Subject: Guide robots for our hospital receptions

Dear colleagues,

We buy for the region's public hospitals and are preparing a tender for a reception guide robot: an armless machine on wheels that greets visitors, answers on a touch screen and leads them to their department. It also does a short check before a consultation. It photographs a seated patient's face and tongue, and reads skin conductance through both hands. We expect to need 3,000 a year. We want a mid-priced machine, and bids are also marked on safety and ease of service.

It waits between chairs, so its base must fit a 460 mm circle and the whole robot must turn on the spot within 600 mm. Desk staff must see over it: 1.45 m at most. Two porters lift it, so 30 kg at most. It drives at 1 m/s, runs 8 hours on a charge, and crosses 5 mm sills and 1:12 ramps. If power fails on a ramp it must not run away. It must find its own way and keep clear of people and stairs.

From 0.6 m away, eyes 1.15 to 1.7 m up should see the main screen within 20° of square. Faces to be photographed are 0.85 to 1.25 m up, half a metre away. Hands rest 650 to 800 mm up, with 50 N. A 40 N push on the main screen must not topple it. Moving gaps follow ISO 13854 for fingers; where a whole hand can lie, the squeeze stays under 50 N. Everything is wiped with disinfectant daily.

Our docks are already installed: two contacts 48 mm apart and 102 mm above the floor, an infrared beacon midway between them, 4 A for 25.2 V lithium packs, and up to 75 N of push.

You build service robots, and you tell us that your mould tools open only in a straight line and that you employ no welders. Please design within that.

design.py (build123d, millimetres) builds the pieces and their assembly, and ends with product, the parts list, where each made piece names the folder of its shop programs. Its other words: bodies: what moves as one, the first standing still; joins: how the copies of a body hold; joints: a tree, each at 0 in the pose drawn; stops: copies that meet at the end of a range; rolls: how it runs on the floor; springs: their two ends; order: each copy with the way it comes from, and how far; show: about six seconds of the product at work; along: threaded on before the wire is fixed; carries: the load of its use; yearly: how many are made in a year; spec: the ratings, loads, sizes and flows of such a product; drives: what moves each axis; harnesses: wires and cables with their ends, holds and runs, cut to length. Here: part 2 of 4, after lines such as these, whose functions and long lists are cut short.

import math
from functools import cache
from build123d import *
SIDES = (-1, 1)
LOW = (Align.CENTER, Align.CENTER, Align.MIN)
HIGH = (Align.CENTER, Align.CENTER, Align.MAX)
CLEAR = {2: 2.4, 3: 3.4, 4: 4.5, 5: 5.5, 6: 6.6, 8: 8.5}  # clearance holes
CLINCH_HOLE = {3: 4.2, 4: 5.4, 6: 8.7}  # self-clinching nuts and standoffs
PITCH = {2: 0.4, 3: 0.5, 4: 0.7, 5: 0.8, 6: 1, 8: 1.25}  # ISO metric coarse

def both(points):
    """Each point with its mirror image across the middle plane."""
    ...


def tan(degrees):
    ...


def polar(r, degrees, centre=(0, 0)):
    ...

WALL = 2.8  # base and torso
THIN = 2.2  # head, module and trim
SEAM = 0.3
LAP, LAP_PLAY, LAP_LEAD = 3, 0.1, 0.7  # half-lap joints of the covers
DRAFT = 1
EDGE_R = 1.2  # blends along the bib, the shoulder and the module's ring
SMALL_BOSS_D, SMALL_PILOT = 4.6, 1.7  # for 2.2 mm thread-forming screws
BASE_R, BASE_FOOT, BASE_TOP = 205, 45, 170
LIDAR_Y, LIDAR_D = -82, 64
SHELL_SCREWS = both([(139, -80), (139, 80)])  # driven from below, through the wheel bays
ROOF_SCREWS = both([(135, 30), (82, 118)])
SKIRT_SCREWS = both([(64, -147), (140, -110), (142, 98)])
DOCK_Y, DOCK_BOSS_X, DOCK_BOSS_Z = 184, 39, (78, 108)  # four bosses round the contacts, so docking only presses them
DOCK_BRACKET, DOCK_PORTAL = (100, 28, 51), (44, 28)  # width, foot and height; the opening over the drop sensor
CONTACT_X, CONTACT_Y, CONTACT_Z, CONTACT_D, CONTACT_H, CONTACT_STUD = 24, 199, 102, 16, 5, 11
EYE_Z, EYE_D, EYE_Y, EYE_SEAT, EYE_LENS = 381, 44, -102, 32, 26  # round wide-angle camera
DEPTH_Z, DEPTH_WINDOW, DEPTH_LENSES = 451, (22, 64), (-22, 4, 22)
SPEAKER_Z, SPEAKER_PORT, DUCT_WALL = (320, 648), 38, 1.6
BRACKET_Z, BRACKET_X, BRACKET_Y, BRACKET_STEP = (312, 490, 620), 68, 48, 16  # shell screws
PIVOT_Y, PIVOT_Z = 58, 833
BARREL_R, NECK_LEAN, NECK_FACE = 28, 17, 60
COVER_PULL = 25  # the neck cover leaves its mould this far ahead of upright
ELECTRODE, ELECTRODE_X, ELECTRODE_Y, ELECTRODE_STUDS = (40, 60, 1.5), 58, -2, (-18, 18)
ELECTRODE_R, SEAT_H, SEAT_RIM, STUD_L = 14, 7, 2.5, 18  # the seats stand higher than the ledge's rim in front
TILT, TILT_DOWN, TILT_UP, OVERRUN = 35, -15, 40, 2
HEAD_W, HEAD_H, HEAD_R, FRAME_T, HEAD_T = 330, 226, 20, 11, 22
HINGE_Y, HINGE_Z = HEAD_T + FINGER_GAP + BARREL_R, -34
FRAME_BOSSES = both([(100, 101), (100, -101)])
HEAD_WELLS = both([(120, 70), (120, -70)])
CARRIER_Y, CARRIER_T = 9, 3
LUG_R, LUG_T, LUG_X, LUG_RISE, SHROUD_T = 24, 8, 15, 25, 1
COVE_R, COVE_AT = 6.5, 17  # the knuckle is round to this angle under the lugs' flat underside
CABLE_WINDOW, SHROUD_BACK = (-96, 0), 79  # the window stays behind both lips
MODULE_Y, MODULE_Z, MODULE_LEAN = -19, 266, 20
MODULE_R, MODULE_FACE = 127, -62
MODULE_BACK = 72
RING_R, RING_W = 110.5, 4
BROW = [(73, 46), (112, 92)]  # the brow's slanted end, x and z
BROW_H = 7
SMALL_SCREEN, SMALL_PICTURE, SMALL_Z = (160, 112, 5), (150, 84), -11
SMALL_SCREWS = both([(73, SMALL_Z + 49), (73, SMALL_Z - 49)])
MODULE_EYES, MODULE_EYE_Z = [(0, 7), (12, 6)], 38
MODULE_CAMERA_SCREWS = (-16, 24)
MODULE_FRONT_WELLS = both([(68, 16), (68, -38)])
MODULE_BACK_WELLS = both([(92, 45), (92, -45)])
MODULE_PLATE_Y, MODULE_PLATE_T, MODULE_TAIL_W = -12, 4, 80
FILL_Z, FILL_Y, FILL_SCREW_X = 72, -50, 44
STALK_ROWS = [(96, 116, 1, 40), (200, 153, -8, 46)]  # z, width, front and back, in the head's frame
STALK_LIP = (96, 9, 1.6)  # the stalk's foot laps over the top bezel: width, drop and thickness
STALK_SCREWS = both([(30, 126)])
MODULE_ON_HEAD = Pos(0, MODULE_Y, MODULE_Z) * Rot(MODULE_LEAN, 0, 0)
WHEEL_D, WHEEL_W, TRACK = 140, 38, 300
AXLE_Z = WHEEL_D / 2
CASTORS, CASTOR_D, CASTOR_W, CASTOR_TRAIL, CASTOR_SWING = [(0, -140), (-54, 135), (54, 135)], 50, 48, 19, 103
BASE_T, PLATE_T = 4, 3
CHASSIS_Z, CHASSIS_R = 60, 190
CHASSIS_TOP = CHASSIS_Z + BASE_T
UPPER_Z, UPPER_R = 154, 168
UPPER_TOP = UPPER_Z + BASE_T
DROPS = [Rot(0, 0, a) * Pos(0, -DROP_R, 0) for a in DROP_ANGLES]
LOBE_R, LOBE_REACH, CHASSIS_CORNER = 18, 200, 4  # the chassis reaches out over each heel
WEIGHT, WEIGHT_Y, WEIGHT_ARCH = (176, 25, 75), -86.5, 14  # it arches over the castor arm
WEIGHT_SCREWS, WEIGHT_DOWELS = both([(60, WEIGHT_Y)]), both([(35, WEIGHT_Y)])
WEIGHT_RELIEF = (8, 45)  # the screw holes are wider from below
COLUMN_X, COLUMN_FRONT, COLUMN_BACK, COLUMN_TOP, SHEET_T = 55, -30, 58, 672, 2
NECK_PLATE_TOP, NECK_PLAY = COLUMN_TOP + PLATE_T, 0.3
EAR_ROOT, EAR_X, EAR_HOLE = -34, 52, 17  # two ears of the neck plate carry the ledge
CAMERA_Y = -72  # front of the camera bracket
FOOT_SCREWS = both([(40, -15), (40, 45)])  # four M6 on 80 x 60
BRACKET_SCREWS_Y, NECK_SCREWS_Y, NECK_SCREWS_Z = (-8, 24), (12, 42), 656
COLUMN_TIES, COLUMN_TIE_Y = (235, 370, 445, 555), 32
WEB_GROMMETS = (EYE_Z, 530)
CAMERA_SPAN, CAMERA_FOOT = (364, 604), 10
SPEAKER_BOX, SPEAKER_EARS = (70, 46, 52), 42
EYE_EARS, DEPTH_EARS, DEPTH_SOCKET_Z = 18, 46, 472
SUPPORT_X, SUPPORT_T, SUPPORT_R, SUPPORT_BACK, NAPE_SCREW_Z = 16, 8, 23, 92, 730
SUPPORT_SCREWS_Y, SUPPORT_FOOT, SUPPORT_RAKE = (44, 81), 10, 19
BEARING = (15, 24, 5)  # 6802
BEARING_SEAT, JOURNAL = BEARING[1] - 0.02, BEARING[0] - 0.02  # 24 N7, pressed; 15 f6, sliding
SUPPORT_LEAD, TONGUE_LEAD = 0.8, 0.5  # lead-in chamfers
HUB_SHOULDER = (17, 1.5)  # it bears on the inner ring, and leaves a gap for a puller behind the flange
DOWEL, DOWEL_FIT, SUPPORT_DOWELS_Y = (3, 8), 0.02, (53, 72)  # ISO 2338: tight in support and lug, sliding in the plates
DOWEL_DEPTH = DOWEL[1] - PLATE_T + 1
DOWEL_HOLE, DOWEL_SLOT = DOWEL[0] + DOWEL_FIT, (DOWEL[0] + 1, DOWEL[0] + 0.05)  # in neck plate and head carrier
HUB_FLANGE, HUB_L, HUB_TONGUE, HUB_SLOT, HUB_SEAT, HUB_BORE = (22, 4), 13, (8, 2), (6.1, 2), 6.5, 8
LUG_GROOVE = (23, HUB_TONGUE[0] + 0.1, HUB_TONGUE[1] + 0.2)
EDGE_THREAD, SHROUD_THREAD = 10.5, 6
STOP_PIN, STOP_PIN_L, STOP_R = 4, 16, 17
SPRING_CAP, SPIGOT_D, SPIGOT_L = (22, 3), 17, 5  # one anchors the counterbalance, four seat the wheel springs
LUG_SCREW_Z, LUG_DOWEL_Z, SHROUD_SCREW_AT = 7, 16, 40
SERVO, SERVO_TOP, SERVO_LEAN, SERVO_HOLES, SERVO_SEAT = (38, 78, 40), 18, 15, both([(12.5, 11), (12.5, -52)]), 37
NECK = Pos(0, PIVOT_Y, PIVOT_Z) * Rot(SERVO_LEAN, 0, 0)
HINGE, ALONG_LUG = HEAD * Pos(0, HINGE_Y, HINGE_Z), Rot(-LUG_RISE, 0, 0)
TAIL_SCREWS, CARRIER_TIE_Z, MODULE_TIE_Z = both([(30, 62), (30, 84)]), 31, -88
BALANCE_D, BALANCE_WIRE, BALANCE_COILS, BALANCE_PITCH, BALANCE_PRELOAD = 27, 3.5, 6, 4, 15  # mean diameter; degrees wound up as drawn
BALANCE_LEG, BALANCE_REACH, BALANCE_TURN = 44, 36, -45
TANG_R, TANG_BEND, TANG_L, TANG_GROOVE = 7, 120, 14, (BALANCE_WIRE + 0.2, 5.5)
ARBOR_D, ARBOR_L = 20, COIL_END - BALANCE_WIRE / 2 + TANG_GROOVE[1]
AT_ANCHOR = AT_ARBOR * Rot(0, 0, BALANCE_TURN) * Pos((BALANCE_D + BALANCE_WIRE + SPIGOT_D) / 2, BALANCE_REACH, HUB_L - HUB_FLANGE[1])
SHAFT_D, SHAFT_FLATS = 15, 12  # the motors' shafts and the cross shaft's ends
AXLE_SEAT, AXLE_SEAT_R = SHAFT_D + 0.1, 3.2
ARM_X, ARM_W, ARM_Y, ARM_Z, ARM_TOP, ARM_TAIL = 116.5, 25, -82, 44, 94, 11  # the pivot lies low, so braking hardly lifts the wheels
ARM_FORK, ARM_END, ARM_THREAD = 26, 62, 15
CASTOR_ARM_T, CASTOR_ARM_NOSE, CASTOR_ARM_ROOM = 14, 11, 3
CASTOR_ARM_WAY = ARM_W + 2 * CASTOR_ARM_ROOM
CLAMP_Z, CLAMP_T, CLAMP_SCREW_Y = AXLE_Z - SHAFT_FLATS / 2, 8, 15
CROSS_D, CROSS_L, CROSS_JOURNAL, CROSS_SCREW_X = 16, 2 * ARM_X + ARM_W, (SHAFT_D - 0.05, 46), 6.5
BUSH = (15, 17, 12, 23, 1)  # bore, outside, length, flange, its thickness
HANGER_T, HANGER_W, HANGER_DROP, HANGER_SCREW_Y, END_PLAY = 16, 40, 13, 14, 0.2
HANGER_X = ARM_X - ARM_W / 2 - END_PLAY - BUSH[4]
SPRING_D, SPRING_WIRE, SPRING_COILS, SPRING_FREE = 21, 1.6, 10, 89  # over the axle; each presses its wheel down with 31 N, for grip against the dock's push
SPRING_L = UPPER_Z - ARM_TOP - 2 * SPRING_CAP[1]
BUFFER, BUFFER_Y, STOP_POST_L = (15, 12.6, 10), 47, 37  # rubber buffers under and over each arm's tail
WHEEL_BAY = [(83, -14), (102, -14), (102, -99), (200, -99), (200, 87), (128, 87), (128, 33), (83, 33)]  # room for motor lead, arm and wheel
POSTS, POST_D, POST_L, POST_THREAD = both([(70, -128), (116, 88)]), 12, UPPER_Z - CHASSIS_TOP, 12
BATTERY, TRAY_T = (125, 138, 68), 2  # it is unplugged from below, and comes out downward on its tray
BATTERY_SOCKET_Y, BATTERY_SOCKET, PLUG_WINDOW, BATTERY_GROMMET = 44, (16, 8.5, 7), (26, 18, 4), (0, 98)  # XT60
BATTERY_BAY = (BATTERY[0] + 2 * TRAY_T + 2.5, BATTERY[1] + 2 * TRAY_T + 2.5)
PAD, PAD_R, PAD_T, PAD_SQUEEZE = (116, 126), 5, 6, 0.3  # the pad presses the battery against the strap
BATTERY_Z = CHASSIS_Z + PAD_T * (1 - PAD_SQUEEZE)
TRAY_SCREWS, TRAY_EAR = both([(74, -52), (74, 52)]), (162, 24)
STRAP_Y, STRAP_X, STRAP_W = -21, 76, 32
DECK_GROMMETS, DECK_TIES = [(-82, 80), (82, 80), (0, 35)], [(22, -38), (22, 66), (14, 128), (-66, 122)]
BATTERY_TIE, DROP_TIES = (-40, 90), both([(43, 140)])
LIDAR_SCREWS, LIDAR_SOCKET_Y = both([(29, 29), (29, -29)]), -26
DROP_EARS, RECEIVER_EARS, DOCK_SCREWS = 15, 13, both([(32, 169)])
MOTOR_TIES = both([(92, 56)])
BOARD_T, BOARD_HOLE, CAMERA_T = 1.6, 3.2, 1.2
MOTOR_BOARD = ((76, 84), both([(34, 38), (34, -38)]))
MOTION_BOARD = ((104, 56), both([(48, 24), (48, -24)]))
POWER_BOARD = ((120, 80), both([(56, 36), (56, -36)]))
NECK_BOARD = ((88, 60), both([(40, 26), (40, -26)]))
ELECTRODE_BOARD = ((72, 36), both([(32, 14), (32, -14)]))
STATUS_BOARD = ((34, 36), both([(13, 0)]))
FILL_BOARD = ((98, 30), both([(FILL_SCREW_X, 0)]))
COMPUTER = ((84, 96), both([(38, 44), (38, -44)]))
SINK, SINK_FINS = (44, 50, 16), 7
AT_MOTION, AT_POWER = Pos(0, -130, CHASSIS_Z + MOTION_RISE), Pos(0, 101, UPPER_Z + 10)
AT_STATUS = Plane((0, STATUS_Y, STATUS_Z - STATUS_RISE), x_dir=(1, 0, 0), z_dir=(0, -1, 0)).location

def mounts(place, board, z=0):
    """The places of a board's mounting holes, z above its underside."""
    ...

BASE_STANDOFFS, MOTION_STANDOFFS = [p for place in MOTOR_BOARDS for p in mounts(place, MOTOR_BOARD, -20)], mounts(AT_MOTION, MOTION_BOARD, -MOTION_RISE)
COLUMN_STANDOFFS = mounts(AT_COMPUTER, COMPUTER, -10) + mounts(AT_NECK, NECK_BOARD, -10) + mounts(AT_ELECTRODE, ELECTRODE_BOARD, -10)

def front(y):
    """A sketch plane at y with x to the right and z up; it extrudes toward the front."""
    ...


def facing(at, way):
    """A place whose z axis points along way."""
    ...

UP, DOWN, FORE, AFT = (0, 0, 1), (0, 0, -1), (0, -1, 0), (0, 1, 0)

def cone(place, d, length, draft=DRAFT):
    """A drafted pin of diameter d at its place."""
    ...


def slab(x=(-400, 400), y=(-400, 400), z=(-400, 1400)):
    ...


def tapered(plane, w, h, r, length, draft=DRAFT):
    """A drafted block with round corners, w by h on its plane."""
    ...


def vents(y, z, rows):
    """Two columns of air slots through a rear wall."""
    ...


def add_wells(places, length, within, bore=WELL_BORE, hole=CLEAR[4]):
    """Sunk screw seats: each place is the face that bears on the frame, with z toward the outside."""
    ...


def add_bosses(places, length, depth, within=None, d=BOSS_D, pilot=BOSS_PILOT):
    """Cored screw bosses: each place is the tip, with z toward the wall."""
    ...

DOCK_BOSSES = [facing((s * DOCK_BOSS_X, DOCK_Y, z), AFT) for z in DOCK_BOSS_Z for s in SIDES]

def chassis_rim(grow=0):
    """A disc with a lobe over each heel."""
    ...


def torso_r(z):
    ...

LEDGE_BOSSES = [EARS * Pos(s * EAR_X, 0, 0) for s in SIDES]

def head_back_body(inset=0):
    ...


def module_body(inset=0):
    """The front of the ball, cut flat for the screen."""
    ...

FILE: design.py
@cache
def module_dome(inset=0):
    with BuildPart() as body:
        with BuildSketch():
            r, small = MODULE_R - inset, 60 - inset  # a crown of large radius, blended into the ball's girth
            large = ((MODULE_R - 60) ** 2 + (MODULE_BACK - 60) ** 2) / (2 * (MODULE_BACK - 60)) + small
            centre = (0, MODULE_BACK - inset - large)
            turn = math.degrees(math.atan2(-centre[1], r - small))
            with BuildLine():
                CenterArc((r - small, 0), small, 0, turn)
                CenterArc(centre, large, turn, 90 - turn)
                Polyline((0, MODULE_BACK - inset), (0, 0), (r, 0))
            make_face()
        revolve(axis=Axis.Y)
    return body.part


FACE_WELLS = [facing((x, MODULE_PLATE_Y, z), FORE) for x, z in MODULE_FRONT_WELLS]
DOME_WELLS = [facing((x, MODULE_PLATE_Y + MODULE_PLATE_T, z), AFT) for x, z in MODULE_BACK_WELLS]
FILL_BOSSES = [facing((s * FILL_SCREW_X, FILL_Y, FILL_Z), FORE) for s in SIDES]
MODULE_CAMERA_BOSSES = [facing((x, MODULE_FACE + 8, MODULE_EYE_Z), FORE) for x in MODULE_CAMERA_SCREWS]


def module_notch():
    """The bracket enters the ball here."""
    return tapered(Plane(facing((0, MODULE_PLATE_Y - 3, -MODULE_R), AFT)), MODULE_TAIL_W + 1, 30, 2, 20, 2)


def module_lap(play=0):
    """A tongue on the front half, a rebate in the back one."""
    with BuildPart() as lap:
        with BuildSketch(front(LAP + 3 * play)):
            Circle(MODULE_R - (THIN + LAP_PLAY) / 2 + play)
            Circle(MODULE_R - THIN - LAP_PLAY - 10 * play, mode=Mode.SUBTRACT)
        extrude(amount=LAP + 1)
        if not play:  # the tongue's lead-in draws the two thin rims round and flush
            chamfer(lap.faces().sort_by(Axis.Y)[-1].outer_wire().edges(), LAP_LEAD)
    return lap.part


def make_module_front():
    with BuildPart() as shell:
        add(module_body())
        add(module_body(THIN), mode=Mode.SUBTRACT)
        add(module_lap())
        with BuildSketch(front(MODULE_FACE + THIN)):
            with Locations((0, SMALL_Z)):
                RectangleRounded(112, 66, 4)
            with Locations((0, FILL_Z)):
                RectangleRounded(74, 24, 4)
            for x, d in MODULE_EYES:
                with Locations((x, MODULE_EYE_Z)):
                    Circle(d / 2 + 0.2)
        extrude(amount=THIN, mode=Mode.SUBTRACT)
        add(module_notch(), mode=Mode.SUBTRACT)
        add_wells(FACE_WELLS, MODULE_PLATE_Y - MODULE_FACE, module_body(THIN / 2))
        add_bosses([facing((x, MODULE_FACE + 8, z), FORE) for x, z in SMALL_SCREWS], 7, 9)
        add_bosses(FILL_BOSSES, 11, 9.8)
        add_bosses(MODULE_CAMERA_BOSSES, 7, 5.8, d=SMALL_BOSS_D, pilot=SMALL_PILOT)
    return shell.part


def make_module_back():
    with BuildPart() as shell:
        add(module_dome())
        add([module_dome(THIN), module_lap(LAP_PLAY)], mode=Mode.SUBTRACT)
        add_wells(DOME_WELLS, 75, module_dome(THIN / 2) + slab(y=(-20, 0)))
        for z in (-40, 40):  # below and above the computer
            add(vents(MODULE_BACK - 16, z, 3), mode=Mode.SUBTRACT)
    return shell.part


def brow(inset=0):
    """The sloping facet above the small screen."""
    (x0, z0), (x1, z1) = BROW
    with BuildPart() as facet:
        for rise, narrow in ((-inset, 0), (BROW_H, 6)):
            with BuildSketch(front(-rise)):
                half = [(x0 - narrow - inset, z0 + inset + rise * tan(5)), (x1 - narrow - 2 * inset, z1), (x1 - narrow - 2 * inset, MODULE_R)]
                Polygon(*half, *[(-x, z) for x, z in half[::-1]], align=None)
        loft(ruled=True)
        add(cone(facing((0, 3, 0), FORE), 2 * (RING_R - 0.4 - inset), 20, -4), mode=Mode.INTERSECT)
        split(bisect_by=Plane((0, inset - BROW_H, z0), z_dir=(0, RING_R - z0, THIN + 0.8 - BROW_H)))
    return facet.part


def make_diffuser():
    """The grey ring and brow; its back lies at y = 0."""
    with BuildPart() as ring:
        with BuildSketch(front(0)):
            Circle(RING_R)
            Circle(RING_R - RING_W, mode=Mode.SUBTRACT)
        extrude(amount=WALL)
        fillet(ring.faces().sort_by(Axis.Y)[0].edges(), EDGE_R)
        add(brow())
        add(brow(THIN), mode=Mode.SUBTRACT)
    return ring.part


@cache
def stalk_body(inset=0):
    with BuildPart() as body:
        for z, width, fore, aft in STALK_ROWS:
            with BuildSketch(Plane.XY.offset(z + inset).rotated((DRAFT, 0, 0))):
                with Locations((0, (fore + aft) / 2)):
                    outline = Trapezoid(width - 2 * inset, aft - fore - 2 * inset, 86)
                fillet(outline.vertices(), 10 - inset)
        loft(ruled=True)
    return body.part


def stalk_tube():
    with BuildPart() as tube:
        add(stalk_body())
        add(stalk_body(THIN), mode=Mode.SUBTRACT)
        add(MODULE_ON_HEAD * (module_body(-SEAM) + module_dome(-SEAM)), mode=Mode.SUBTRACT)
    return tube.part


STALK_BOSSES = [facing((x, CARRIER_Y + CARRIER_T, z), FORE) for x, z in STALK_SCREWS]
STALK_WELLS = [facing((x, CARRIER_Y + CARRIER_T + MODULE_PLATE_T, z), AFT) for x, z in STALK_SCREWS]
STALK_SEAM = Plane((0, STALK_ROWS[0][2] + 10.5, STALK_ROWS[0][0]), x_dir=(1, 0, 0), z_dir=(0, STALK_ROWS[1][0] - STALK_ROWS[0][0], STALK_ROWS[0][2] - STALK_ROWS[1][2]))


def stalk_lip():
    """Its top runs out into the stalk's leaning face."""
    (width, drop, t), foot = STALK_LIP, HEAD_H / 2 + SEAM
    with BuildPart() as lip:
        with BuildSketch(front(-SEAM)):
            with Locations((0, foot + drop / 2)):
                Ellipse(width / 2, 1.5 * drop)
        extrude(amount=t)
        fillet(lip.faces().sort_by(Axis.Y)[0].edges(), t / 2)
    return lip.part


def make_stalk_front():
    with BuildPart() as cover:
        add(stalk_tube() & slab(z=(HEAD_H / 2 + SEAM, 300)))
        split(bisect_by=STALK_SEAM, keep=Keep.BOTTOM)
        add(stalk_lip())
        add_bosses(STALK_BOSSES, 16, 11, stalk_body(THIN / 2))
    return cover.part


def make_stalk_back():
    with BuildPart() as cover:
        add(stalk_tube())
        split(bisect_by=STALK_SEAM.offset(0.1))
        add([head_back_body(-SEAM), slab(y=(-20, FRAME_T), z=(0, HEAD_H / 2 + SEAM))], mode=Mode.SUBTRACT)
        add_wells(STALK_WELLS, 35, stalk_body(THIN / 2), 7, CLEAR[3])
    return cover.part


# ---------------------------------------------------------------- frame

def folded(points, t, r=None):
    """The section of a bent sheet about its middle line; the inner radius is the thickness unless given."""
    points, r = [Vector(p) for p in points], r or t
    ways = [(b - a).normalized() for a, b in zip(points, points[1:])]
    pairs = list(zip(ways[:1] + ways, ways + ways[-1:]))
    lefts = [(a + b).rotate(Axis.Z, 90) * (t / 2 / (1 + a.dot(b))) for a, b in pairs]
    with BuildSketch() as sheet:
        Polygon(*[p - n for p, n in zip(points, lefts)], *[p + n for p, n in zip(points, lefts)][::-1], align=None)
        for p, n, (a, b) in list(zip(points, lefts, pairs))[1:-1]:
            inner = n if a.cross(b).Z > 0 else -n
            fillet(sheet.vertices().sort_by_distance(p + inner)[0], r)
            fillet(sheet.vertices().sort_by_distance(p - inner)[0], r + t)
    return sheet.sketch


def holes(points, d):
    with Locations(*points):
        Circle(d / 2, mode=Mode.SUBTRACT)


def drill(places, d, depth):
    """Holes along the shanks of screws that stand at these places."""
    with Locations(*places):
        Cylinder(d / 2, depth, align=HIGH, mode=Mode.SUBTRACT)


def tap_blind(places, d, depth):
    """Tapped holes, drilled three pitches deeper."""
    drill(places, d, depth)
    drill(places, d - PITCH[d], depth + 3 * PITCH[d])


def bridges(points):
    """Pairs of slots for cable ties, along the sketch's y."""
    with Locations(*points):
        with GridLocations(9, 0, 2, 1):
            SlotOverall(9, 4, rotation=90, mode=Mode.SUBTRACT)


def dowel_seats(points, mode=Mode.ADD):
    """For a left and a right piece: a round hole locates each, and a slot in line with that hole clocks it."""
    with Locations(*points[:2]):
        Circle(DOWEL_HOLE / 2, mode=mode)
    with Locations(*points[2:]):
        SlotOverall(*DOWEL_SLOT, rotation=90, mode=mode)


def plan(places):
    return [(p.position.X, p.position.Y) for p in places]


def elevation(places):
    return [(p.position.X, p.position.Z) for p in places]


DROP_SCREWS = [place * Pos(s * DROP_EARS, 0, CHASSIS_TOP + 2) for place in DROPS for s in SIDES]
HANGER_SCREWS = both([(HANGER_X - HANGER_T / 2, ARM_Y + s * HANGER_SCREW_Y) for s in SIDES])
SPRINGS, BUFFERS = both([(ARM_X, 0)]), both([(ARM_X, BUFFER_Y)])


def make_chassis():
    with BuildPart() as plate:
        with BuildSketch() as outline:
            add(chassis_rim())
            for s in SIDES:
                Polygon(*[(s * x, y) for x, y in WHEEL_BAY][::s], align=None, mode=Mode.SUBTRACT)
            Rectangle(*BATTERY_BAY, mode=Mode.SUBTRACT)
            Rectangle(CASTOR_ARM_WAY, CASTOR_ARM_NOSE + 2 * CASTOR_ARM_ROOM - CASTORS[0][1], align=(Align.CENTER, Align.MAX), mode=Mode.SUBTRACT)
            fillet(outline.vertices().filter_by_position(Axis.Y, -BASE_R, CHASSIS_R / 2), CHASSIS_CORNER)
            holes(CASTORS[1:], CLEAR[8])
            holes([BATTERY_GROMMET], 30)
            holes(POSTS + HANGER_SCREWS, CLEAR[5])
            holes(WEIGHT_SCREWS, 5)
            holes(WEIGHT_DOWELS, CLEAR[3])
            holes(SKIRT_SCREWS + DOCK_SCREWS + TRAY_SCREWS + BUFFERS + both([(STRAP_X, STRAP_Y)]), 4)
            holes(plan(DROP_SCREWS), 3)
            holes(plan(BASE_STANDOFFS + MOTION_STANDOFFS), CLINCH_HOLE[3])
            with Locations(*DROPS):
                SlotOverall(17, 8, mode=Mode.SUBTRACT)
            bridges(MOTOR_TIES)
        extrude(amount=BASE_T)
    return plate.part


WEIGHT_SEATS = [Pos(x, y, CHASSIS_TOP + WEIGHT[2]) for x, y in WEIGHT_SCREWS]
WEIGHT_RELIEFS, WEIGHT_PINS = [[facing((x, y, CHASSIS_TOP), DOWN) for x, y in points] for points in (WEIGHT_SCREWS, WEIGHT_DOWELS)]

def make_counterweight():
    d, depth = WEIGHT_RELIEF
    with BuildPart() as bar:
        with Locations((0, WEIGHT_Y, CHASSIS_TOP)):
            Box(*WEIGHT, align=LOW)
            Box(CASTOR_ARM_WAY, WEIGHT[1], WEIGHT_ARCH, align=LOW, mode=Mode.SUBTRACT)
        drill(WEIGHT_SEATS, CLEAR[5], WEIGHT[2])
        drill(WEIGHT_RELIEFS, d, depth)
        with Locations(*[place * Pos(0, 0, -depth) for place in WEIGHT_RELIEFS]):
            Cone(0, d / 2, 0.3 * d, align=HIGH, mode=Mode.SUBTRACT)  # the drill's point
        drill(WEIGHT_PINS, DOWEL[0] - DOWEL_FIT, DOWEL_DEPTH)
    return bar.part


def make_upper_deck():
    with BuildPart() as plate:
        with BuildSketch():
            Circle(UPPER_R)
            holes(POSTS, CLEAR[5])
            holes(FOOT_SCREWS, CLINCH_HOLE[6])
            holes(ROOF_SCREWS + SPRINGS, 4)
            holes(BUFFERS, CLEAR[4])
            holes(SHELL_SCREWS, CLEAR[3])
            holes([(x, LIDAR_Y + y) for x, y in LIDAR_SCREWS], 3)
            holes(plan(mounts(AT_POWER, POWER_BOARD)), CLINCH_HOLE[3])
            holes(DECK_GROMMETS, 30)
            holes([(0, LIDAR_Y + LIDAR_SOCKET_Y)], 20)
            holes(both([(98, -58)]), 64)
            bridges([*DECK_TIES, *[Pos(*at) * Rot(0, 0, 90) for at in (BATTERY_TIE, *DROP_TIES)]])
        extrude(amount=BASE_T)
    return plate.part


def post(d, length, thread, depth):
    with BuildPart() as bar:
        Cylinder(d / 2, length, align=LOW)
        chamfer(bar.edges().filter_by(GeomType.CIRCLE), 0.5)
        tap_blind([Pos(0, 0, length), Rot(180, 0, 0)], thread, depth)
    return bar.part


def make_deck_post():
    return post(POST_D, POST_L, 5, POST_THREAD)


def make_stop_post():
    return post(BUFFER[0], STOP_POST_L, 4, POST_THREAD)


def make_spring_cap():
    with BuildPart() as cap:
        Cylinder(SPIGOT_D / 2, SPIGOT_L, align=LOW)
        with Locations((0, 0, SPIGOT_L)):
            Cylinder(SPRING_CAP[0] / 2, SPRING_CAP[1], align=LOW)
        rims = cap.edges().filter_by(GeomType.CIRCLE).sort_by(Axis.Z)
        chamfer([rims[0], rims[-1]], 0.5)
        drill([Pos(0, 0, 50)], CLEAR[4], 50)
    return cap.part


def ring(outside, bore, length):
    with BuildPart() as part:
        with BuildSketch():
            Circle(outside / 2)
            Circle(bore / 2, mode=Mode.SUBTRACT)
        extrude(amount=length)
    return part.part


def make_spring():
    return ring(SPRING_D, SPRING_D - 2 * SPRING_WIRE, SPRING_L)


ARM_FOOT = CLAMP_Z + 0.2  # the clamp bears on the shaft, not on the arm
ARM_THREADS = [facing(at, DOWN) for s in SIDES for at in ((0, s * CLAMP_SCREW_Y, ARM_FOOT), (s * CROSS_SCREW_X, ARM_Y, ARM_Z + SHAFT_FLATS / 2))]
ARM_CAP_THREAD = (Pos(0, 0, ARM_TOP), 4, 10)
ARM_SEATS = [(ARM_Y, ARM_Z), (0, AXLE_Z)]  # of the cross shaft and the motor's shaft
CROSS_SCREWS = both([(x, ARM_Y) for x in (ARM_X - CROSS_SCREW_X, ARM_X + CROSS_SCREW_X, CROSS_SCREW_X)])
CASTOR_ARM_THREADS, STEM_THREAD = ARM_THREADS[1::2], facing((*CASTORS[0], CHASSIS_Z), DOWN)


def arm_outline():
    nose, heel, toe, tail = ARM_Y - ARM_FORK / 2, ARM_Y + ARM_FORK / 2, ARM_Z - 4, ARM_TOP - ARM_TAIL
    hollows = [(heel, ARM_FOOT - 10), (-36, ARM_FOOT), (27, tail)]
    with BuildSketch() as side:
        Polygon((nose, toe), (heel, toe), *hollows[:2], (23, ARM_FOOT), hollows[2], (ARM_END, tail), (ARM_END, ARM_TOP), (-24, ARM_TOP), (nose, AXLE_Z), align=None)
        fillet([side.vertices().sort_by_distance((*p, 0))[0] for p in (*hollows, (nose, AXLE_Z))], 7)
    return side.sketch


def make_wheel_arm():
    with BuildPart() as arm:
        with BuildSketch(Plane.YZ):
            add(arm_outline())
            with Locations(*[(y, z + SHAFT_FLATS / 2) for y, z in ARM_SEATS]):
                RectangleRounded(AXLE_SEAT, 30, AXLE_SEAT_R, align=(Align.CENTER, Align.MAX), mode=Mode.SUBTRACT)
        extrude(amount=ARM_W / 2, both=True)
        tap_blind(ARM_THREADS, 5, ARM_THREAD)
        tap_blind(ARM_CAP_THREAD[:1], *ARM_CAP_THREAD[1:])
    return arm.part


def castor_arm_outline():
    seat, top, nose, heel = ARM_Z + SHAFT_FLATS / 2, CHASSIS_Z + CASTOR_ARM_T, CASTORS[0][1] - CASTOR_ARM_NOSE, ARM_Y + CROSS_D / 2
    hollow = (ARM_Y - CROSS_D, CHASSIS_Z)
    with BuildSketch() as side:
        Polygon((nose, CHASSIS_Z), hollow, (heel - CROSS_D, seat), (heel, seat), (heel - 2, top), (nose, top), align=None)
        fillet(side.vertices().sort_by_distance((*hollow, 0))[0], 7)
    return side.sketch


def make_castor_arm():
    with BuildPart() as arm:
        with BuildSketch(Plane.YZ):
            add(castor_arm_outline())
        extrude(amount=ARM_W / 2, both=True)
        tap_blind(CASTOR_ARM_THREADS, 5, ARM_THREAD)
        drill([STEM_THREAD], 8, CASTOR_ARM_T)
    return arm.part


def make_cross_shaft():
    """Along z, about its middle; the flats face along y."""
    with BuildPart() as shaft:
        Cylinder(CROSS_JOURNAL[0] / 2, CROSS_L)
        chamfer(shaft.edges().filter_by(GeomType.CIRCLE), 0.5)
        Cylinder(CROSS_D / 2, CROSS_L - 2 * CROSS_JOURNAL[1])
        with Locations(*[(0, k * (SHAFT_FLATS / 2 + 2), s * ARM_X) for s in SIDES for k in SIDES]):
            Box(CROSS_D, 4, ARM_W, mode=Mode.SUBTRACT)
        with Locations(*[(0, k * (SHAFT_FLATS / 2 + 2)) for k in SIDES]):  # the castor arm's seat
            Box(CROSS_D, 4, ARM_W + END_PLAY, mode=Mode.SUBTRACT)
        drill([facing((0, SHAFT_FLATS / 2, x), AFT) for x, _ in CROSS_SCREWS], CLEAR[5], SHAFT_FLATS)
    return shaft.part


HANGER_THREADS = [Pos(-HANGER_T / 2, s * HANGER_SCREW_Y, CHASSIS_Z - ARM_Z) for s in SIDES]


def hanger_outline():
    with BuildSketch() as side:
        with Locations((0, -HANGER_DROP)):
            Rectangle(HANGER_W, HANGER_DROP + CHASSIS_Z - ARM_Z, align=(Align.CENTER, Align.MIN))
        fillet(side.vertices().group_by(Axis.Y)[0], 6)
    return side.sketch


def make_hanger():
    """About the cross shaft, with its outer face at x = 0."""
    with BuildPart() as hanger:
        with BuildSketch(Plane.YZ):
            add(hanger_outline())
            holes([(0, 0)], BUSH[1])
        extrude(amount=-HANGER_T)
        chamfer(hanger.edges().filter_by(lambda e: e.is_closed).sort_by(Axis.X)[-1], 0.5)
        tap_blind(HANGER_THREADS, 5, POST_THREAD)
    return hanger.part


def make_axle_clamp():
    with BuildPart() as clamp:
        with BuildSketch():
            RectangleRounded(ARM_W, 2 * CLAMP_SCREW_Y + 16, 3)
            holes([(0, s * CLAMP_SCREW_Y) for s in SIDES], CLEAR[5])
        extrude(amount=CLAMP_T)
    return clamp.part


def make_battery_tray():
    with BuildPart() as tray:
        for plane, inside, length in ((Plane.XZ, BATTERY[0] + 1, 72), (Plane.YZ, BATTERY[1] + 1, BATTERY[0] - 10)):
            half = (inside + TRAY_T) / 2
            with BuildSketch(plane):
                add(folded([(-half, 20), (-half, TRAY_T / 2), (half, TRAY_T / 2), (half, 20)], TRAY_T))
            extrude(amount=length / 2, both=True)
        with BuildSketch():  # four ears lie under the chassis
            with GridLocations(0, 2 * TRAY_SCREWS[-1][1], 1, 2):
                RectangleRounded(*TRAY_EAR, 6)
        extrude(amount=TRAY_T)
        with BuildSketch():
            with Locations((0, BATTERY_SOCKET_Y)):
                RectangleRounded(*PLUG_WINDOW)
        extrude(amount=TRAY_T, mode=Mode.SUBTRACT)
        drill([Pos(x, y, TRAY_T) for x, y in TRAY_SCREWS], CLEAR[4], TRAY_T)
    return tray.part


def make_battery_pad():
    with BuildPart() as pad:
        with BuildSketch():
            RectangleRounded(*PAD, PAD_R)
            with Locations((0, BATTERY_SOCKET_Y)):
                RectangleRounded(*PLUG_WINDOW, mode=Mode.SUBTRACT)
        extrude(amount=PAD_T)
    return pad.part


def make_battery_strap():
    leg, top, foot = (BATTERY_BAY[0] + PLATE_T) / 2, BATTERY_Z + BATTERY[2] - CHASSIS_TOP + PLATE_T / 2, PLATE_T / 2
    with BuildPart() as strap:
        with BuildSketch(Plane.XZ):
            add(folded([(-STRAP_X - 7, foot), (-leg, foot), (-leg, top), (leg, top), (leg, foot), (STRAP_X + 7, foot)], PLATE_T))
        extrude(amount=STRAP_W / 2, both=True)
        drill([Pos(s * STRAP_X, 0, PLATE_T) for s in SIDES], CLEAR[4], PLATE_T)
    return strap.part


def make_dock_bracket():
    (width, foot, height), y, z = DOCK_BRACKET, DOCK_Y - PLATE_T / 2, CHASSIS_TOP + PLATE_T / 2
    with BuildPart() as bracket:
        with BuildSketch(Plane.YZ):
            add(folded([(DOCK_Y - foot, z), (y, z), (y, CHASSIS_TOP + height)], PLATE_T))
        extrude(amount=width / 2, both=True)
        with BuildSketch(front(DOCK_Y)):
            with Locations((0, CHASSIS_TOP)):
                RectangleRounded(DOCK_PORTAL[0], 2 * DOCK_PORTAL[1], 5)
        extrude(amount=foot, mode=Mode.SUBTRACT)
        drill([Pos(x, y, CHASSIS_TOP + PLATE_T) for x, y in DOCK_SCREWS], CLEAR[4], PLATE_T)
        drill(DOCK_BOSSES, CLEAR[3], PLATE_T)
        for x, d in [(0, 9), *both([(RECEIVER_EARS, CLINCH_HOLE[3])])]:
            drill([facing((x, DOCK_Y, CONTACT_Z), AFT)], d, PLATE_T)
    return bracket.part


def make_charging_contact():
    with BuildPart() as contact:
        Cylinder(CONTACT_D / 2, CONTACT_H, align=HIGH)
        Cylinder(2, CONTACT_STUD, align=LOW)  # M4
        rims = contact.edges().filter_by(GeomType.CIRCLE).sort_by(Axis.Z)
        chamfer([rims[0], rims[-1]], 0.5)
    return contact.part


SIDE_SCREWS = [(y, z) for z in BRACKET_Z for y in BRACKET_SCREWS_Y] + [(y, NECK_SCREWS_Z) for y in NECK_SCREWS_Y]
SPEAKER_SCREWS = both([(SPEAKER_EARS, z) for z in SPEAKER_Z])
CAMERA_FEET = both([(14, CAMERA_SPAN[0] - CAMERA_FOOT), (14, CAMERA_SPAN[1] + CAMERA_FOOT)])
CAMERA_SCREWS = both([(EYE_EARS, EYE_Z)]) + [(0, DEPTH_Z + s * DEPTH_EARS) for s in SIDES]


def make_column():
    x, y, z = COLUMN_X - SHEET_T / 2, COLUMN_FRONT + SHEET_T / 2, UPPER_TOP + SHEET_T / 2
    with BuildPart() as column:
        with BuildSketch(Plane.XY.offset(z + 6)):
            add(folded([(-x, COLUMN_BACK), (-x, y), (x, y), (x, COLUMN_BACK)], SHEET_T))
        extrude(amount=COLUMN_TOP - z - 6)
        with BuildSketch(front(COLUMN_BACK)):  # feet
            for s in SIDES:
                add(folded([(s * x, z + 6), (s * x, z), (s * 30, z)], SHEET_T))
        extrude(amount=COLUMN_BACK - COLUMN_FRONT - 6)
        with BuildSketch(Plane.YZ):
            with Locations(*SIDE_SCREWS):
                Circle(CLINCH_HOLE[4] / 2)
            with Locations((-3, COLUMN_TOP - 4)):  # room for the neck plate's bends
                Rectangle(80, 10, align=(Align.MIN, Align.MIN))
            with Locations(*[(COLUMN_TIE_Y, tie) for tie in COLUMN_TIES]):
                with GridLocations(9, 0, 2, 1):
                    SlotOverall(9, 4, rotation=90)
        extrude(amount=COLUMN_X, both=True, mode=Mode.SUBTRACT)
        for points, d in ((SPEAKER_SCREWS + CAMERA_FEET + elevation(COLUMN_STANDOFFS), CLINCH_HOLE[3]), ([(0, at) for at in WEB_GROMMETS], 20)):
            drill([facing((u, COLUMN_FRONT, v), FORE) for u, v in points], d, SHEET_T)
        drill([Pos(u, v, UPPER_TOP + SHEET_T) for u, v in FOOT_SCREWS], CLEAR[6], SHEET_T)
    return column.part


def make_shell_bracket():
    x, y, tip, tall = COLUMN_X + SHEET_T / 2, BRACKET_Y - SHEET_T / 2, BRACKET_X + 8, BRACKET_STEP + 6
    with BuildPart() as bracket:
        with BuildSketch():
            add(folded([(tip, -y), (x, -y), (x, y), (tip, y)], SHEET_T))
        extrude(amount=tall, both=True)
        with BuildSketch(Plane.YZ):  # the narrow rear flange lets a driver pass to the front one
            Polygon((-60, -tall), (-30, -tall), (0, -8), (60, -8), (60, 8), (0, 8), (-30, tall), (-60, tall), align=None)
            holes([(at, 0) for at in BRACKET_SCREWS_Y], CLEAR[4])
        extrude(amount=tip + 1, mode=Mode.INTERSECT)
        drill([facing((BRACKET_X, -BRACKET_Y, s * BRACKET_STEP), FORE) for s in SIDES], CLEAR[3], SHEET_T)
        drill([facing((BRACKET_X, BRACKET_Y, 0), AFT)], CLINCH_HOLE[4], SHEET_T)
    return bracket.part


def make_camera_bracket():
    foot, face, (low, high) = COLUMN_FRONT - SHEET_T / 2, CAMERA_Y + SHEET_T / 2, CAMERA_SPAN
    with BuildPart() as bracket:
        with BuildSketch(Plane.YZ):
            add(folded([(foot, low - CAMERA_FOOT - 6), (foot, low), (face, low), (face, high), (foot, high), (foot, high + CAMERA_FOOT + 6)], SHEET_T))
        extrude(amount=EYE_EARS + 6, both=True)
        drill([facing((x, COLUMN_FRONT, z), AFT) for x, z in CAMERA_FEET], CLEAR[3], SHEET_T)
        for points, d in ((CAMERA_SCREWS + elevation(mounts(AT_STATUS, STATUS_BOARD)), CLINCH_HOLE[3]), ([(0, z) for z in (*WEB_GROMMETS, DEPTH_SOCKET_Z)], 16)):
            drill([facing((x, CAMERA_Y, z), FORE) for x, z in points], d, SHEET_T)
    return bracket.part


SUPPORT_SCREWS = both([(SUPPORT_X + SUPPORT_T / 2, y) for y in SUPPORT_SCREWS_Y])
SUPPORT_DOWELS = [facing((x, y, NECK_PLATE_TOP), DOWN) for x, y in both([(SUPPORT_X + SUPPORT_T / 2, y) for y in SUPPORT_DOWELS_Y])]


def make_neck_plate():
    x, z, wing = COLUMN_X + NECK_PLAY + PLATE_T / 2, COLUMN_TOP + PLATE_T / 2, EAR_X + 11
    knee = (EAR_ROOT + PLATE_T / 2 * tan(COVER_PULL / 2), z)
    with BuildPart() as plate:
        with BuildSketch(Plane.XY.offset(COLUMN_TOP)):
            half = [(wing, COLUMN_FRONT), (wing, -6), (48, -6), (48, 58), (28, 70), (28, SUPPORT_BACK)]
            Polygon(*half, *[(-u, v) for u, v in half[::-1]], align=None)
        extrude(amount=PLATE_T)
        with BuildSketch(front(NECK_SCREWS_Y[1] + 10)):
            add(folded([(-x, NECK_SCREWS_Z - 8), (-x, z), (x, z), (x, NECK_SCREWS_Z - 8)], PLATE_T))
        extrude(amount=NECK_SCREWS_Y[1] - NECK_SCREWS_Y[0] + 20)
        with BuildSketch(*[Plane.YZ.offset(s * EAR_X) for s in SIDES]):
            add(folded([(COLUMN_FRONT, z), knee, polar(EAR_HOLE + 7, 180 + COVER_PULL, knee)], PLATE_T))
        extrude(amount=wing - EAR_X, both=True)
        with BuildSketch(Plane.XY.offset(COLUMN_TOP)):  # the head and servo cables rise here
            with Locations((0, 54)):
                RectangleRounded(24, 60, 8)
        extrude(amount=PLATE_T, mode=Mode.SUBTRACT)
        with BuildSketch(Plane.XY.offset(COLUMN_TOP)):
            dowel_seats(plan(SUPPORT_DOWELS))
        extrude(amount=PLATE_T, mode=Mode.SUBTRACT)
        drill([Pos(u, v, NECK_PLATE_TOP) for u, v in SUPPORT_SCREWS], CLEAR[4], PLATE_T)
        drill(LEDGE_BOSSES, CLEAR[3], PLATE_T)
        drill([facing((wing, y, NECK_SCREWS_Z), (1, 0, 0)) for y in NECK_SCREWS_Y], CLEAR[4], 2 * wing)
    return plate.part


STOP_SLOT = (-90 - TILT_UP - OVERRUN + 1.7, -90 - TILT_DOWN + OVERRUN - 1.7)  # the slot is 1 wider than the pin


def support_outline(stock=0):
    pivot, z = (PIVOT_Y, PIVOT_Z), NECK_PLATE_TOP
    fore, aft = polar(SUPPORT_R, 180 + SUPPORT_RAKE, pivot), polar(SUPPORT_R, NECK_LEAN, pivot)
    throat, toe = SUPPORT_BACK - 24, SUPPORT_SCREWS_Y[0] - 9
    bends = [(throat, fore[1] - (throat - fore[0]) / tan(SUPPORT_RAKE)), (throat, z + SUPPORT_FOOT), (SUPPORT_BACK, aft[1] - (SUPPORT_BACK - aft[0]) / tan(NECK_LEAN))]
    with BuildSketch() as side:
        with BuildLine():
            Polyline(fore, *bends[:2], (toe, z + SUPPORT_FOOT), (toe, z - stock), (SUPPORT_BACK, z - stock), bends[2], aft)
            CenterArc(pivot, SUPPORT_R, NECK_LEAN, 180 + SUPPORT_RAKE - NECK_LEAN)
        make_face()
        fillet([side.vertices().sort_by_distance((*p, 0))[0] for p in bends], 7)
    return side.sketch


SERVO_THREADS = [(p.position.Y, p.position.Z) for p in (NECK * Pos(0, y, z) for y, z in SERVO_HOLES)]
ANCHOR_THREADS = [(AT_ANCHOR.position.Y, AT_ANCHOR.position.Z)]


def support_threads(s):
    """Toe, heel and nape."""
    x = s * (SUPPORT_X + SUPPORT_T / 2)
    return [*[facing((x, y, NECK_PLATE_TOP), DOWN) for y in SUPPORT_SCREWS_Y], facing((x, SUPPORT_BACK, NAPE_SCREW_Z), AFT)]


def support(threads, d):
    """A swan-neck plate; the bearing goes in from +x."""
    with BuildPart() as plate:
        with BuildSketch(Plane.YZ.offset(SUPPORT_X)):
            add(support_outline())
            holes([(PIVOT_Y, PIVOT_Z)], BEARING[1] - 3)
            with BuildLine(mode=Mode.PRIVATE) as path:
                CenterArc((PIVOT_Y, PIVOT_Z), STOP_R, STOP_SLOT[0], STOP_SLOT[1] - STOP_SLOT[0])
            SlotArc(path.edge(), STOP_PIN + 1, mode=Mode.SUBTRACT)
            holes(threads, d)
        extrude(amount=SUPPORT_T)
        chamfer(plate.faces().sort_by(Axis.X)[0].outer_wire().edges(), SUPPORT_LEAD)  # the friction washer slides in over it
        drill([facing((SUPPORT_X + SUPPORT_T, PIVOT_Y, PIVOT_Z), (1, 0, 0))], BEARING_SEAT, BEARING[2])
        chamfer(plate.edges().filter_by(lambda e: e.is_closed and e.length > 70).sort_by(Axis.X)[-1], 0.3)
        drill(SUPPORT_DOWELS[1::2], DOWEL[0] - DOWEL_FIT, DOWEL_DEPTH)
        drill(support_threads(1)[:1], 4, SUPPORT_FOOT)
        tap_blind(support_threads(1)[1:], 4, EDGE_THREAD)
    return plate.part


def make_right_support():
    return support(SERVO_THREADS, 3)


def make_left_support():
    with BuildPart() as plate:
        add(support(ANCHOR_THREADS, 4))
        mirror(about=Plane.YZ, mode=Mode.REPLACE)
    return plate.part


LUG_L = (HINGE_Y - CARRIER_Y - CARRIER_T) / math.cos(math.radians(LUG_RISE))
LUG_FOOT = Pos(-LUG_T / 2, -LUG_L, 0) * Rot(LUG_RISE, 0, 0)
LUG_THREADS, LUG_DOWELS = [[LUG_FOOT * facing((0, 0, s * z), FORE) for s in SIDES] for z in (LUG_SCREW_Z, LUG_DOWEL_Z)]
LUG_PIN = polar(STOP_R, LUG_RISE - 90)
SHROUD_THREADS = [Rot(LUG_RISE, 0, 0) * facing((-LUG_T / 2, -SHROUD_SCREW_AT, 0), DOWN), facing((-LUG_T / 2, -SHROUD_SCREW_AT, LUG_R), UP)]


def on_lugs(places):
    """Places of the right lug, on both lugs about the middle of the tilt axis."""
    return [ALONG_LUG * Pos(x, 0, 0) * p for p in places for x in (LUG_T - LUG_X, LUG_X)]


def knuckle(grow=0, short=0):
    """In the head's frame, about the tilt axis: a round, a back that slants up to the carrier, and a flat underside in front of a cove."""
    r, foot, back = LUG_R + grow, CARRIER_Y + CARRIER_T + short - HINGE_Y, 90 - LUG_RISE
    under, over = polar(r, 180 + COVE_AT), polar(r, back)
    corner = (under[0] + (under[1] + grow) * tan(COVE_AT), -grow)
    with BuildSketch() as side:
        with BuildLine():
            CenterArc((0, 0), r, COVE_AT - 180, 180 - COVE_AT + back)
            Polyline(over, (foot, over[1] + (over[0] - foot) * tan(LUG_RISE)), (foot, -grow), corner, under)
        make_face()
        fillet(side.vertices().sort_by_distance((*corner, 0))[0], COVE_R - grow)
    return side.sketch


def lug_outline():
    return knuckle().rotate(Axis.Z, LUG_RISE)


def make_right_lug():
    """About the tilt axis, with its outer face at x = 0."""
    with BuildPart() as lug:
        with BuildSketch(Plane.YZ):
            add(lug_outline())
            holes([(0, 0)], 4)
            holes([LUG_PIN], STOP_PIN - DOWEL_FIT)
        extrude(amount=-LUG_T)
        with BuildSketch(Plane.YZ):  # the hub's tongue keys in here
            SlotOverall(*LUG_GROOVE[:2])
        extrude(amount=-LUG_GROOVE[2], mode=Mode.SUBTRACT)
        drill(LUG_DOWELS, DOWEL[0] - DOWEL_FIT, DOWEL_DEPTH)
        tap_blind(LUG_THREADS, 4, EDGE_THREAD)
        tap_blind(SHROUD_THREADS, 3, SHROUD_THREAD)
    return lug.part


def make_left_lug():
    with BuildPart() as lug:
        add(make_right_lug())
        mirror(about=Plane.YZ, mode=Mode.REPLACE)
    return lug.part


def keyed_hub(d, length):
    """A journal whose tongue keys into a lug."""
    outside = length - HUB_L + HUB_FLANGE[1]
    with BuildPart() as hub:
        with Locations((0, 0, length)):
            Cylinder(JOURNAL / 2, length + HUB_TONGUE[1], align=HIGH)
            Cylinder(HUB_SHOULDER[0] / 2, outside, align=HIGH)
            Cylinder(d / 2, outside - HUB_SHOULDER[1], align=HIGH)
        rims = hub.edges().filter_by(GeomType.CIRCLE).sort_by(Axis.Z)
        chamfer([rims[0], rims[-1]], 0.5)
        drill([Pos(0, 0, HUB_SEAT)], CLEAR[4], 20)
        drill([Pos(0, 0, length)], HUB_BORE, length - HUB_SEAT)
        with GridLocations(0, HUB_TONGUE[0] + 10, 1, 2):
            Box(20, 10, HUB_TONGUE[1], align=HIGH, mode=Mode.SUBTRACT)
        with Locations(*[(0, s * HUB_TONGUE[0] / 2, -HUB_TONGUE[1]) for s in SIDES]):
            Box(20, *[TONGUE_LEAD * math.sqrt(2)] * 2, rotation=(45, 0, 0), mode=Mode.SUBTRACT)
    return hub.part


def make_tilt_hub():
    with BuildPart() as hub:
        add(keyed_hub(HUB_FLANGE[0], HUB_L))
        with Locations((0, 0, HUB_L)):  # the servo's tongue drives here
            Box(30, *HUB_SLOT, align=HIGH, mode=Mode.SUBTRACT)
    return hub.part


def tang_path(length):
    """From the counterbalance's last coil inward, across the arbor's end."""
    with BuildLine(mode=Mode.PRIVATE) as path:
        bend = CenterArc((BALANCE_D / 2 - TANG_R, 0), TANG_R, 0, -TANG_BEND)
        Line(bend @ 1, bend @ 1 + (bend % 1) * length)
    return path.wire()


def make_spring_arbor():
    with BuildPart() as arbor:
        add(keyed_hub(ARBOR_D, ARBOR_L))
        with BuildSketch(Plane(Pos(0, 0, ARBOR_L) * Rot(0, 0, BALANCE_TURN))):
            trace(tang_path(ARBOR_D).edges(), TANG_GROOVE[0])
        extrude(amount=-TANG_GROOVE[1], mode=Mode.SUBTRACT)
    return arbor.part


def make_balance_spring():
    """Wound left-handed, so a nod winds it tighter."""
    r, height = BALANCE_D / 2, BALANCE_COILS * BALANCE_PITCH
    with BuildPart() as spring:
        with BuildSketch(Plane.XZ):
            with Locations((r, height / 2)):
                SlotCenterToCenter(height, BALANCE_WIRE + 0.02, rotation=90)
        revolve(axis=Axis.Z)
        for z, path in ((0, Edge.make_line((r, 0), (r, BALANCE_LEG))), (height, tang_path(TANG_L))):
            with BuildSketch(Plane.XZ):
                with Locations((r, z)):
                    Circle(BALANCE_WIRE / 2)
            sweep(path=Pos(0, 0, z) * path)
    return spring.part


def make_dust_shroud():
    with BuildPart() as shroud:
        with BuildSketch(Plane.YZ):
            add(knuckle(SHROUD_T, 1))
            add(knuckle(), mode=Mode.SUBTRACT)
            with Locations(Rot(0, 0, -LUG_RISE) * Pos(-SHROUD_BACK, LUG_R)):
                Rectangle(10, 10, align=(Align.MAX, Align.CENTER), mode=Mode.SUBTRACT)
        extrude(amount=LUG_X, both=True)
        with BuildSketch(Plane.YZ):  # the head harness comes in below
            Polygon((0, 0), *[polar(40, a) for a in (CABLE_WINDOW[0], sum(CABLE_WINDOW) / 2, CABLE_WINDOW[1])], align=None)
        extrude(amount=LUG_X - LUG_T, both=True, mode=Mode.SUBTRACT)
        with Locations(ALONG_LUG * Pos(0, 9 - SHROUD_BACK, LUG_R)):  # and leaves at the top, inside the head
            Box(2 * (LUG_X - LUG_T), 20, 6, align=(Align.CENTER, Align.MAX, Align.CENTER), mode=Mode.SUBTRACT)
        drill([p * Pos(0, 0, SHROUD_T) for p in on_lugs(SHROUD_THREADS)], CLEAR[3], SHROUD_T)
    return shroud.part


LUG_SCREWS, CARRIER_DOWELS = [[(x, HINGE_Z + z) for x, z in elevation(on_lugs(places))] for places in (LUG_THREADS, LUG_DOWELS)]


def make_head_carrier():
    with BuildPart() as carrier:
        with BuildSketch(front(CARRIER_Y)) as outline:
            Rectangle(258, 184)
            with GridLocations(2 * FRAME_BOSSES[1][0], 0, 2, 1):
                Rectangle(18, 2 * FRAME_BOSSES[1][1] + 10)
            fillet(outline.vertices(), 4)
            with GridLocations(152, 0, 2, 1):
                RectangleRounded(62, 146, 8, mode=Mode.SUBTRACT)
            holes(FRAME_BOSSES, CLEAR[3])
            holes(LUG_SCREWS, CLEAR[4])
            dowel_seats(CARRIER_DOWELS, Mode.SUBTRACT)
            holes(HEAD_WELLS, CLINCH_HOLE[3])
            holes(TAIL_SCREWS, CLINCH_HOLE[4])
            bridges([(0, CARRIER_TIE_Z)])
        extrude(amount=-CARRIER_T)
    return carrier.part

def make_module_bracket():
    """In the head's frame: a tail on the carrier, and a plate that leans forward inside the ball."""
    y = CARRIER_Y + CARRIER_T + MODULE_PLATE_T / 2
    tip = (MODULE_ON_HEAD * Pos(0, MODULE_PLATE_Y + MODULE_PLATE_T / 2, 60)).position
    with BuildPart() as bracket:
        with BuildSketch(Plane.YZ):
            add(folded([(y, TAIL_SCREWS[0][1] - 9), (y, tip.Z - (y - tip.Y) / tan(MODULE_LEAN)), (tip.Y, tip.Z)], MODULE_PLATE_T, 6))
        extrude(amount=MODULE_R, both=True)
        with BuildSketch(Plane(MODULE_ON_HEAD * front(0).location)) as outline:
            half = [(MODULE_TAIL_W / 2, -260), (MODULE_TAIL_W / 2, -75), (101, -54), (101, 54)]
            Polygon(*half, *[(-x, z) for x, z in half[::-1]], align=None)
            fillet(outline.vertices(), 8)
            RectangleRounded(60, 70, 8, mode=Mode.SUBTRACT)
            holes(MODULE_FRONT_WELLS + MODULE_BACK_WELLS, 4)
            holes(COMPUTER[1], CLINCH_HOLE[3])
            bridges([(0, MODULE_TIE_Z)])
        extrude(amount=100, both=True, mode=Mode.INTERSECT)
        with BuildSketch(front(y)):  # the module's cable lies in this fork
            with Locations((0, TAIL_SCREWS[0][1])):
                SlotOverall(90, 14, rotation=90)
        extrude(amount=MODULE_PLATE_T, both=True, mode=Mode.SUBTRACT)
        for points, d in ((TAIL_SCREWS, CLEAR[4]), (STALK_SCREWS, CLEAR[3])):
            drill([facing((x, y + MODULE_PLATE_T / 2, z), AFT) for x, z in points], d, MODULE_PLATE_T)
    return bracket.part


def make_electrode():
    with BuildPart() as plate:
        with BuildSketch():
            RectangleRounded(*ELECTRODE[:2], ELECTRODE_R)
            holes([(0, y) for y in ELECTRODE_STUDS], 3)
        extrude(amount=ELECTRODE[2])
    return plate.part


def make_electrode_seat():
    """A hollow plinth, sealed all round to the ledge and to its electrode."""
    w, h, r = ELECTRODE[0] + 2 * SEAT_RIM, ELECTRODE[1] + 2 * SEAT_RIM, ELECTRODE_R + SEAT_RIM
    posts = [Pos(0, y) for y in ELECTRODE_STUDS]
    with BuildPart() as seat:
        add(tapered(Plane.XY, w, h, r, SEAT_H, -10))
        fillet(seat.faces().sort_by(Axis.Z)[-1].edges(), 1)
        add(tapered(Plane.XY, w - 2 * THIN, h - 2 * THIN, r - THIN, SEAT_H - THIN, -10), mode=Mode.SUBTRACT)
        add([cone(place, 6.5, SEAT_H - 1) for place in posts])
        add([cone(place, CLEAR[3] + 0.2, SEAT_H, -DRAFT) for place in posts], mode=Mode.SUBTRACT)
    return seat.part


def sink_section():
    with BuildSketch() as comb:
        Rectangle(SINK[0], 3, align=(Align.CENTER, Align.MIN))
        with GridLocations((SINK[0] - 2) / (SINK_FINS - 1), 0, SINK_FINS, 1):
            Rectangle(2, SINK[2], align=(Align.CENTER, Align.MIN))
    return comb.sketch


def make_heat_sink():
    with BuildPart() as sink:
        extrude(sink_section(), amount=SINK[1] / 2, both=True)
    return sink.part


def bare_board(size, mounting):
    with BuildPart() as board:
        with BuildSketch():
            Rectangle(*size)
            holes(mounting, BOARD_HOLE)
        extrude(amount=BOARD_T)
    return board.part


def make_motor_board():
    return bare_board(*MOTOR_BOARD)


def make_motion_board():
    return bare_board(*MOTION_BOARD)


def make_power_board():
    return bare_board(*POWER_BOARD)


def make_neck_board():
    return bare_board(*NECK_BOARD)


def make_electrode_board():
    return bare_board(*ELECTRODE_BOARD)


def make_status_board():
    return bare_board(*STATUS_BOARD)


def make_fill_light_board():
    return bare_board(*FILL_BOARD)


# ---------------------------------------------------------------- bought units, outsides only

SHAFT_END = TRACK / 2 - ARM_X + ARM_W / 2


def make_hub_motor_stator():
    """About the wheel's middle, with the flatted shaft toward -z."""
    with BuildPart() as stator:
        Cylinder(50, 24)
        Cylinder(SHAFT_D / 2, SHAFT_END, align=HIGH)
        Cylinder(SHAFT_D / 2, 16, align=LOW)
        with Locations(*[(0, s * (SHAFT_FLATS / 2 + 2), -SHAFT_END) for s in SIDES]):
            Box(SHAFT_D, 4, ARM_W, align=LOW, mode=Mode.SUBTRACT)
    return stator.part


def make_hub_motor_rotor():
    with BuildPart() as rotor:
        Cylinder(58, WHEEL_W)
        chamfer(rotor.edges().filter_by(GeomType.CIRCLE), 1.5)
        Cylinder(50.5, 24.2, mode=Mode.SUBTRACT)
        drill([Pos(0, 0, 16.1)], SHAFT_D + 0.05, WHEEL_W)
    return rotor.part


def make_tyre():
    with BuildPart() as tyre:
        Cylinder(WHEEL_D / 2, WHEEL_W)
        fillet(tyre.edges().filter_by(GeomType.CIRCLE), 8)
        Cylinder(58, WHEEL_W, mode=Mode.SUBTRACT)
    return tyre.part


CASTOR_AXLE = Pos(0, CASTOR_TRAIL, CASTOR_D / 2 - CHASSIS_Z)


def make_castor_stem():
    with BuildPart() as stem:
        Cylinder(4, 15, align=LOW)  # M8
        chamfer(stem.edges().sort_by(Axis.Z)[-1], 1)
        with BuildSketch():
            RegularPolygon(6.5, 6, major_radius=False)
        extrude(amount=-3)
        Cylinder(4, 25.5, align=HIGH)
    return stem.part


def make_castor_hood():
    axle = CASTOR_AXLE * Rot(0, 90, 0)
    with BuildPart() as hood:
        with BuildSketch(Plane.YZ):
            with Locations((CASTOR_TRAIL, CASTOR_D / 2 - CHASSIS_Z)):
                Circle(CASTOR_D / 2 + 3)
                Rectangle(150, 150, rotation=35, align=(Align.CENTER, Align.MAX), mode=Mode.SUBTRACT)
        extrude(amount=CASTOR_W / 2 - 0.5, both=True)
        with Locations((0, 0, -3.2)):
            Cylinder(9, 25, align=HIGH)
        with Locations(axle):
            Cylinder(15, 15)
        with Locations(*[axle * Pos(0, 0, s * 16) for s in SIDES]):
            Cylinder(CASTOR_D / 2 + 1, 17, mode=Mode.SUBTRACT)
        with Locations(axle):
            Cylinder(3, CASTOR_W - 8)
        drill([Pos()], 8.2, 25.7)
    return hood.part


def make_castor_wheel():
    with BuildPart() as wheel:
        with Locations((0, 0, CASTOR_W / 2)):
            Cylinder(CASTOR_D / 2, 16.3, align=HIGH)
            fillet(wheel.edges().filter_by(GeomType.CIRCLE), 2.5)
            Cylinder(18, 1.5, align=HIGH, mode=Mode.SUBTRACT)
            Cylinder(6, 1.5, align=HIGH)
        Cylinder(3.1, CASTOR_W - 7.8, mode=Mode.SUBTRACT)
    return wheel.part


def make_battery():
    with BuildPart() as pack:
        Box(*BATTERY, align=LOW)
        fillet(pack.edges(), 4)
        with Locations((0, BATTERY_SOCKET_Y)):
            Box(*BATTERY_SOCKET, align=LOW, mode=Mode.SUBTRACT)
            with GridLocations(7.2, 0, 2, 1):
                Cylinder(2.2, BATTERY_SOCKET[2], align=LOW)
    return pack.part


def make_lidar():
    with BuildPart() as lidar:
        with BuildSketch():
            RectangleRounded(70, 70, 6)
        extrude(amount=8)
        Cylinder(LIDAR_D / 2, 40, align=LOW)
        fillet(lidar.edges().sort_by(Axis.Z)[-1], 2)
        drill([Pos(x, y, 8) for x, y in LIDAR_SCREWS], 7, 4)
        drill([Pos(x, y, 8) for x, y in LIDAR_SCREWS], CLEAR[3], 8)
        with Locations((0, LIDAR_SOCKET_Y)):
            Box(11, 5, 4, align=HIGH)
    return lidar.part


def eared(size, ears, t=2):
    """A sensor's case on z = 0, with two screw ears along x."""
    with BuildPart() as case:
        with BuildSketch():
            RectangleRounded(*size[:2], 2)
        extrude(amount=size[2])
        with BuildSketch():
            SlotCenterToCenter(2 * ears, 9)
            holes(both([(ears, 0)]), CLEAR[3])
        extrude(amount=t)
    return case.part


def make_drop_sensor():
    with BuildPart() as sensor:
        add(eared((21, 12, 12), DROP_EARS))
        with GridLocations(8, 0, 2, 1):
            Cylinder(2.5, 2, align=HIGH)
    return sensor.part


def make_dock_receiver():
    with BuildPart() as receiver:
        add(eared((17, 13, 8), RECEIVER_EARS))
        Cylinder(4, 20, align=HIGH)
    return receiver.part


def make_speaker():
    with BuildPart() as box:
        add(eared(SPEAKER_BOX, SPEAKER_EARS, 4))
        with Locations((0, 0, SPEAKER_BOX[2])):
            Cone(8, 19, 6, align=HIGH, mode=Mode.SUBTRACT)
    return box.part


def make_wide_camera():
    reach = CAMERA_Y - EYE_Y
    with BuildPart() as camera:
        add(eared((27, 27, 12), EYE_EARS))
        with BuildSketch(Plane.XZ):
            with BuildLine():
                Polyline((0, reach + 2), (0, 12), (EYE_LENS / 2, 12), (EYE_LENS / 2, reach - 3))
                TangentArc((0, reach + 2), (EYE_LENS / 2, reach - 3), tangent=(1, 0))
            make_face()
        revolve(axis=Axis.Z)
        Box(10, 5, 4, align=HIGH)
    return camera.part


def make_depth_camera():
    """It stands upright, x along its three lenses."""
    reach = round(torso_r(DEPTH_Z) + CAMERA_Y + 1)
    with BuildPart() as camera:
        add(eared((80, 26, 16), DEPTH_EARS))
        with BuildSketch():
            SlotOverall(*DEPTH_WINDOW[::-1])
        extrude(amount=reach)
        drill([Pos(x, 0, reach) for x in DEPTH_LENSES], 10, 1)
        with Locations((DEPTH_SOCKET_Z - DEPTH_Z, 0)):
            Box(5, 10, 4, align=HIGH)
    return camera.part
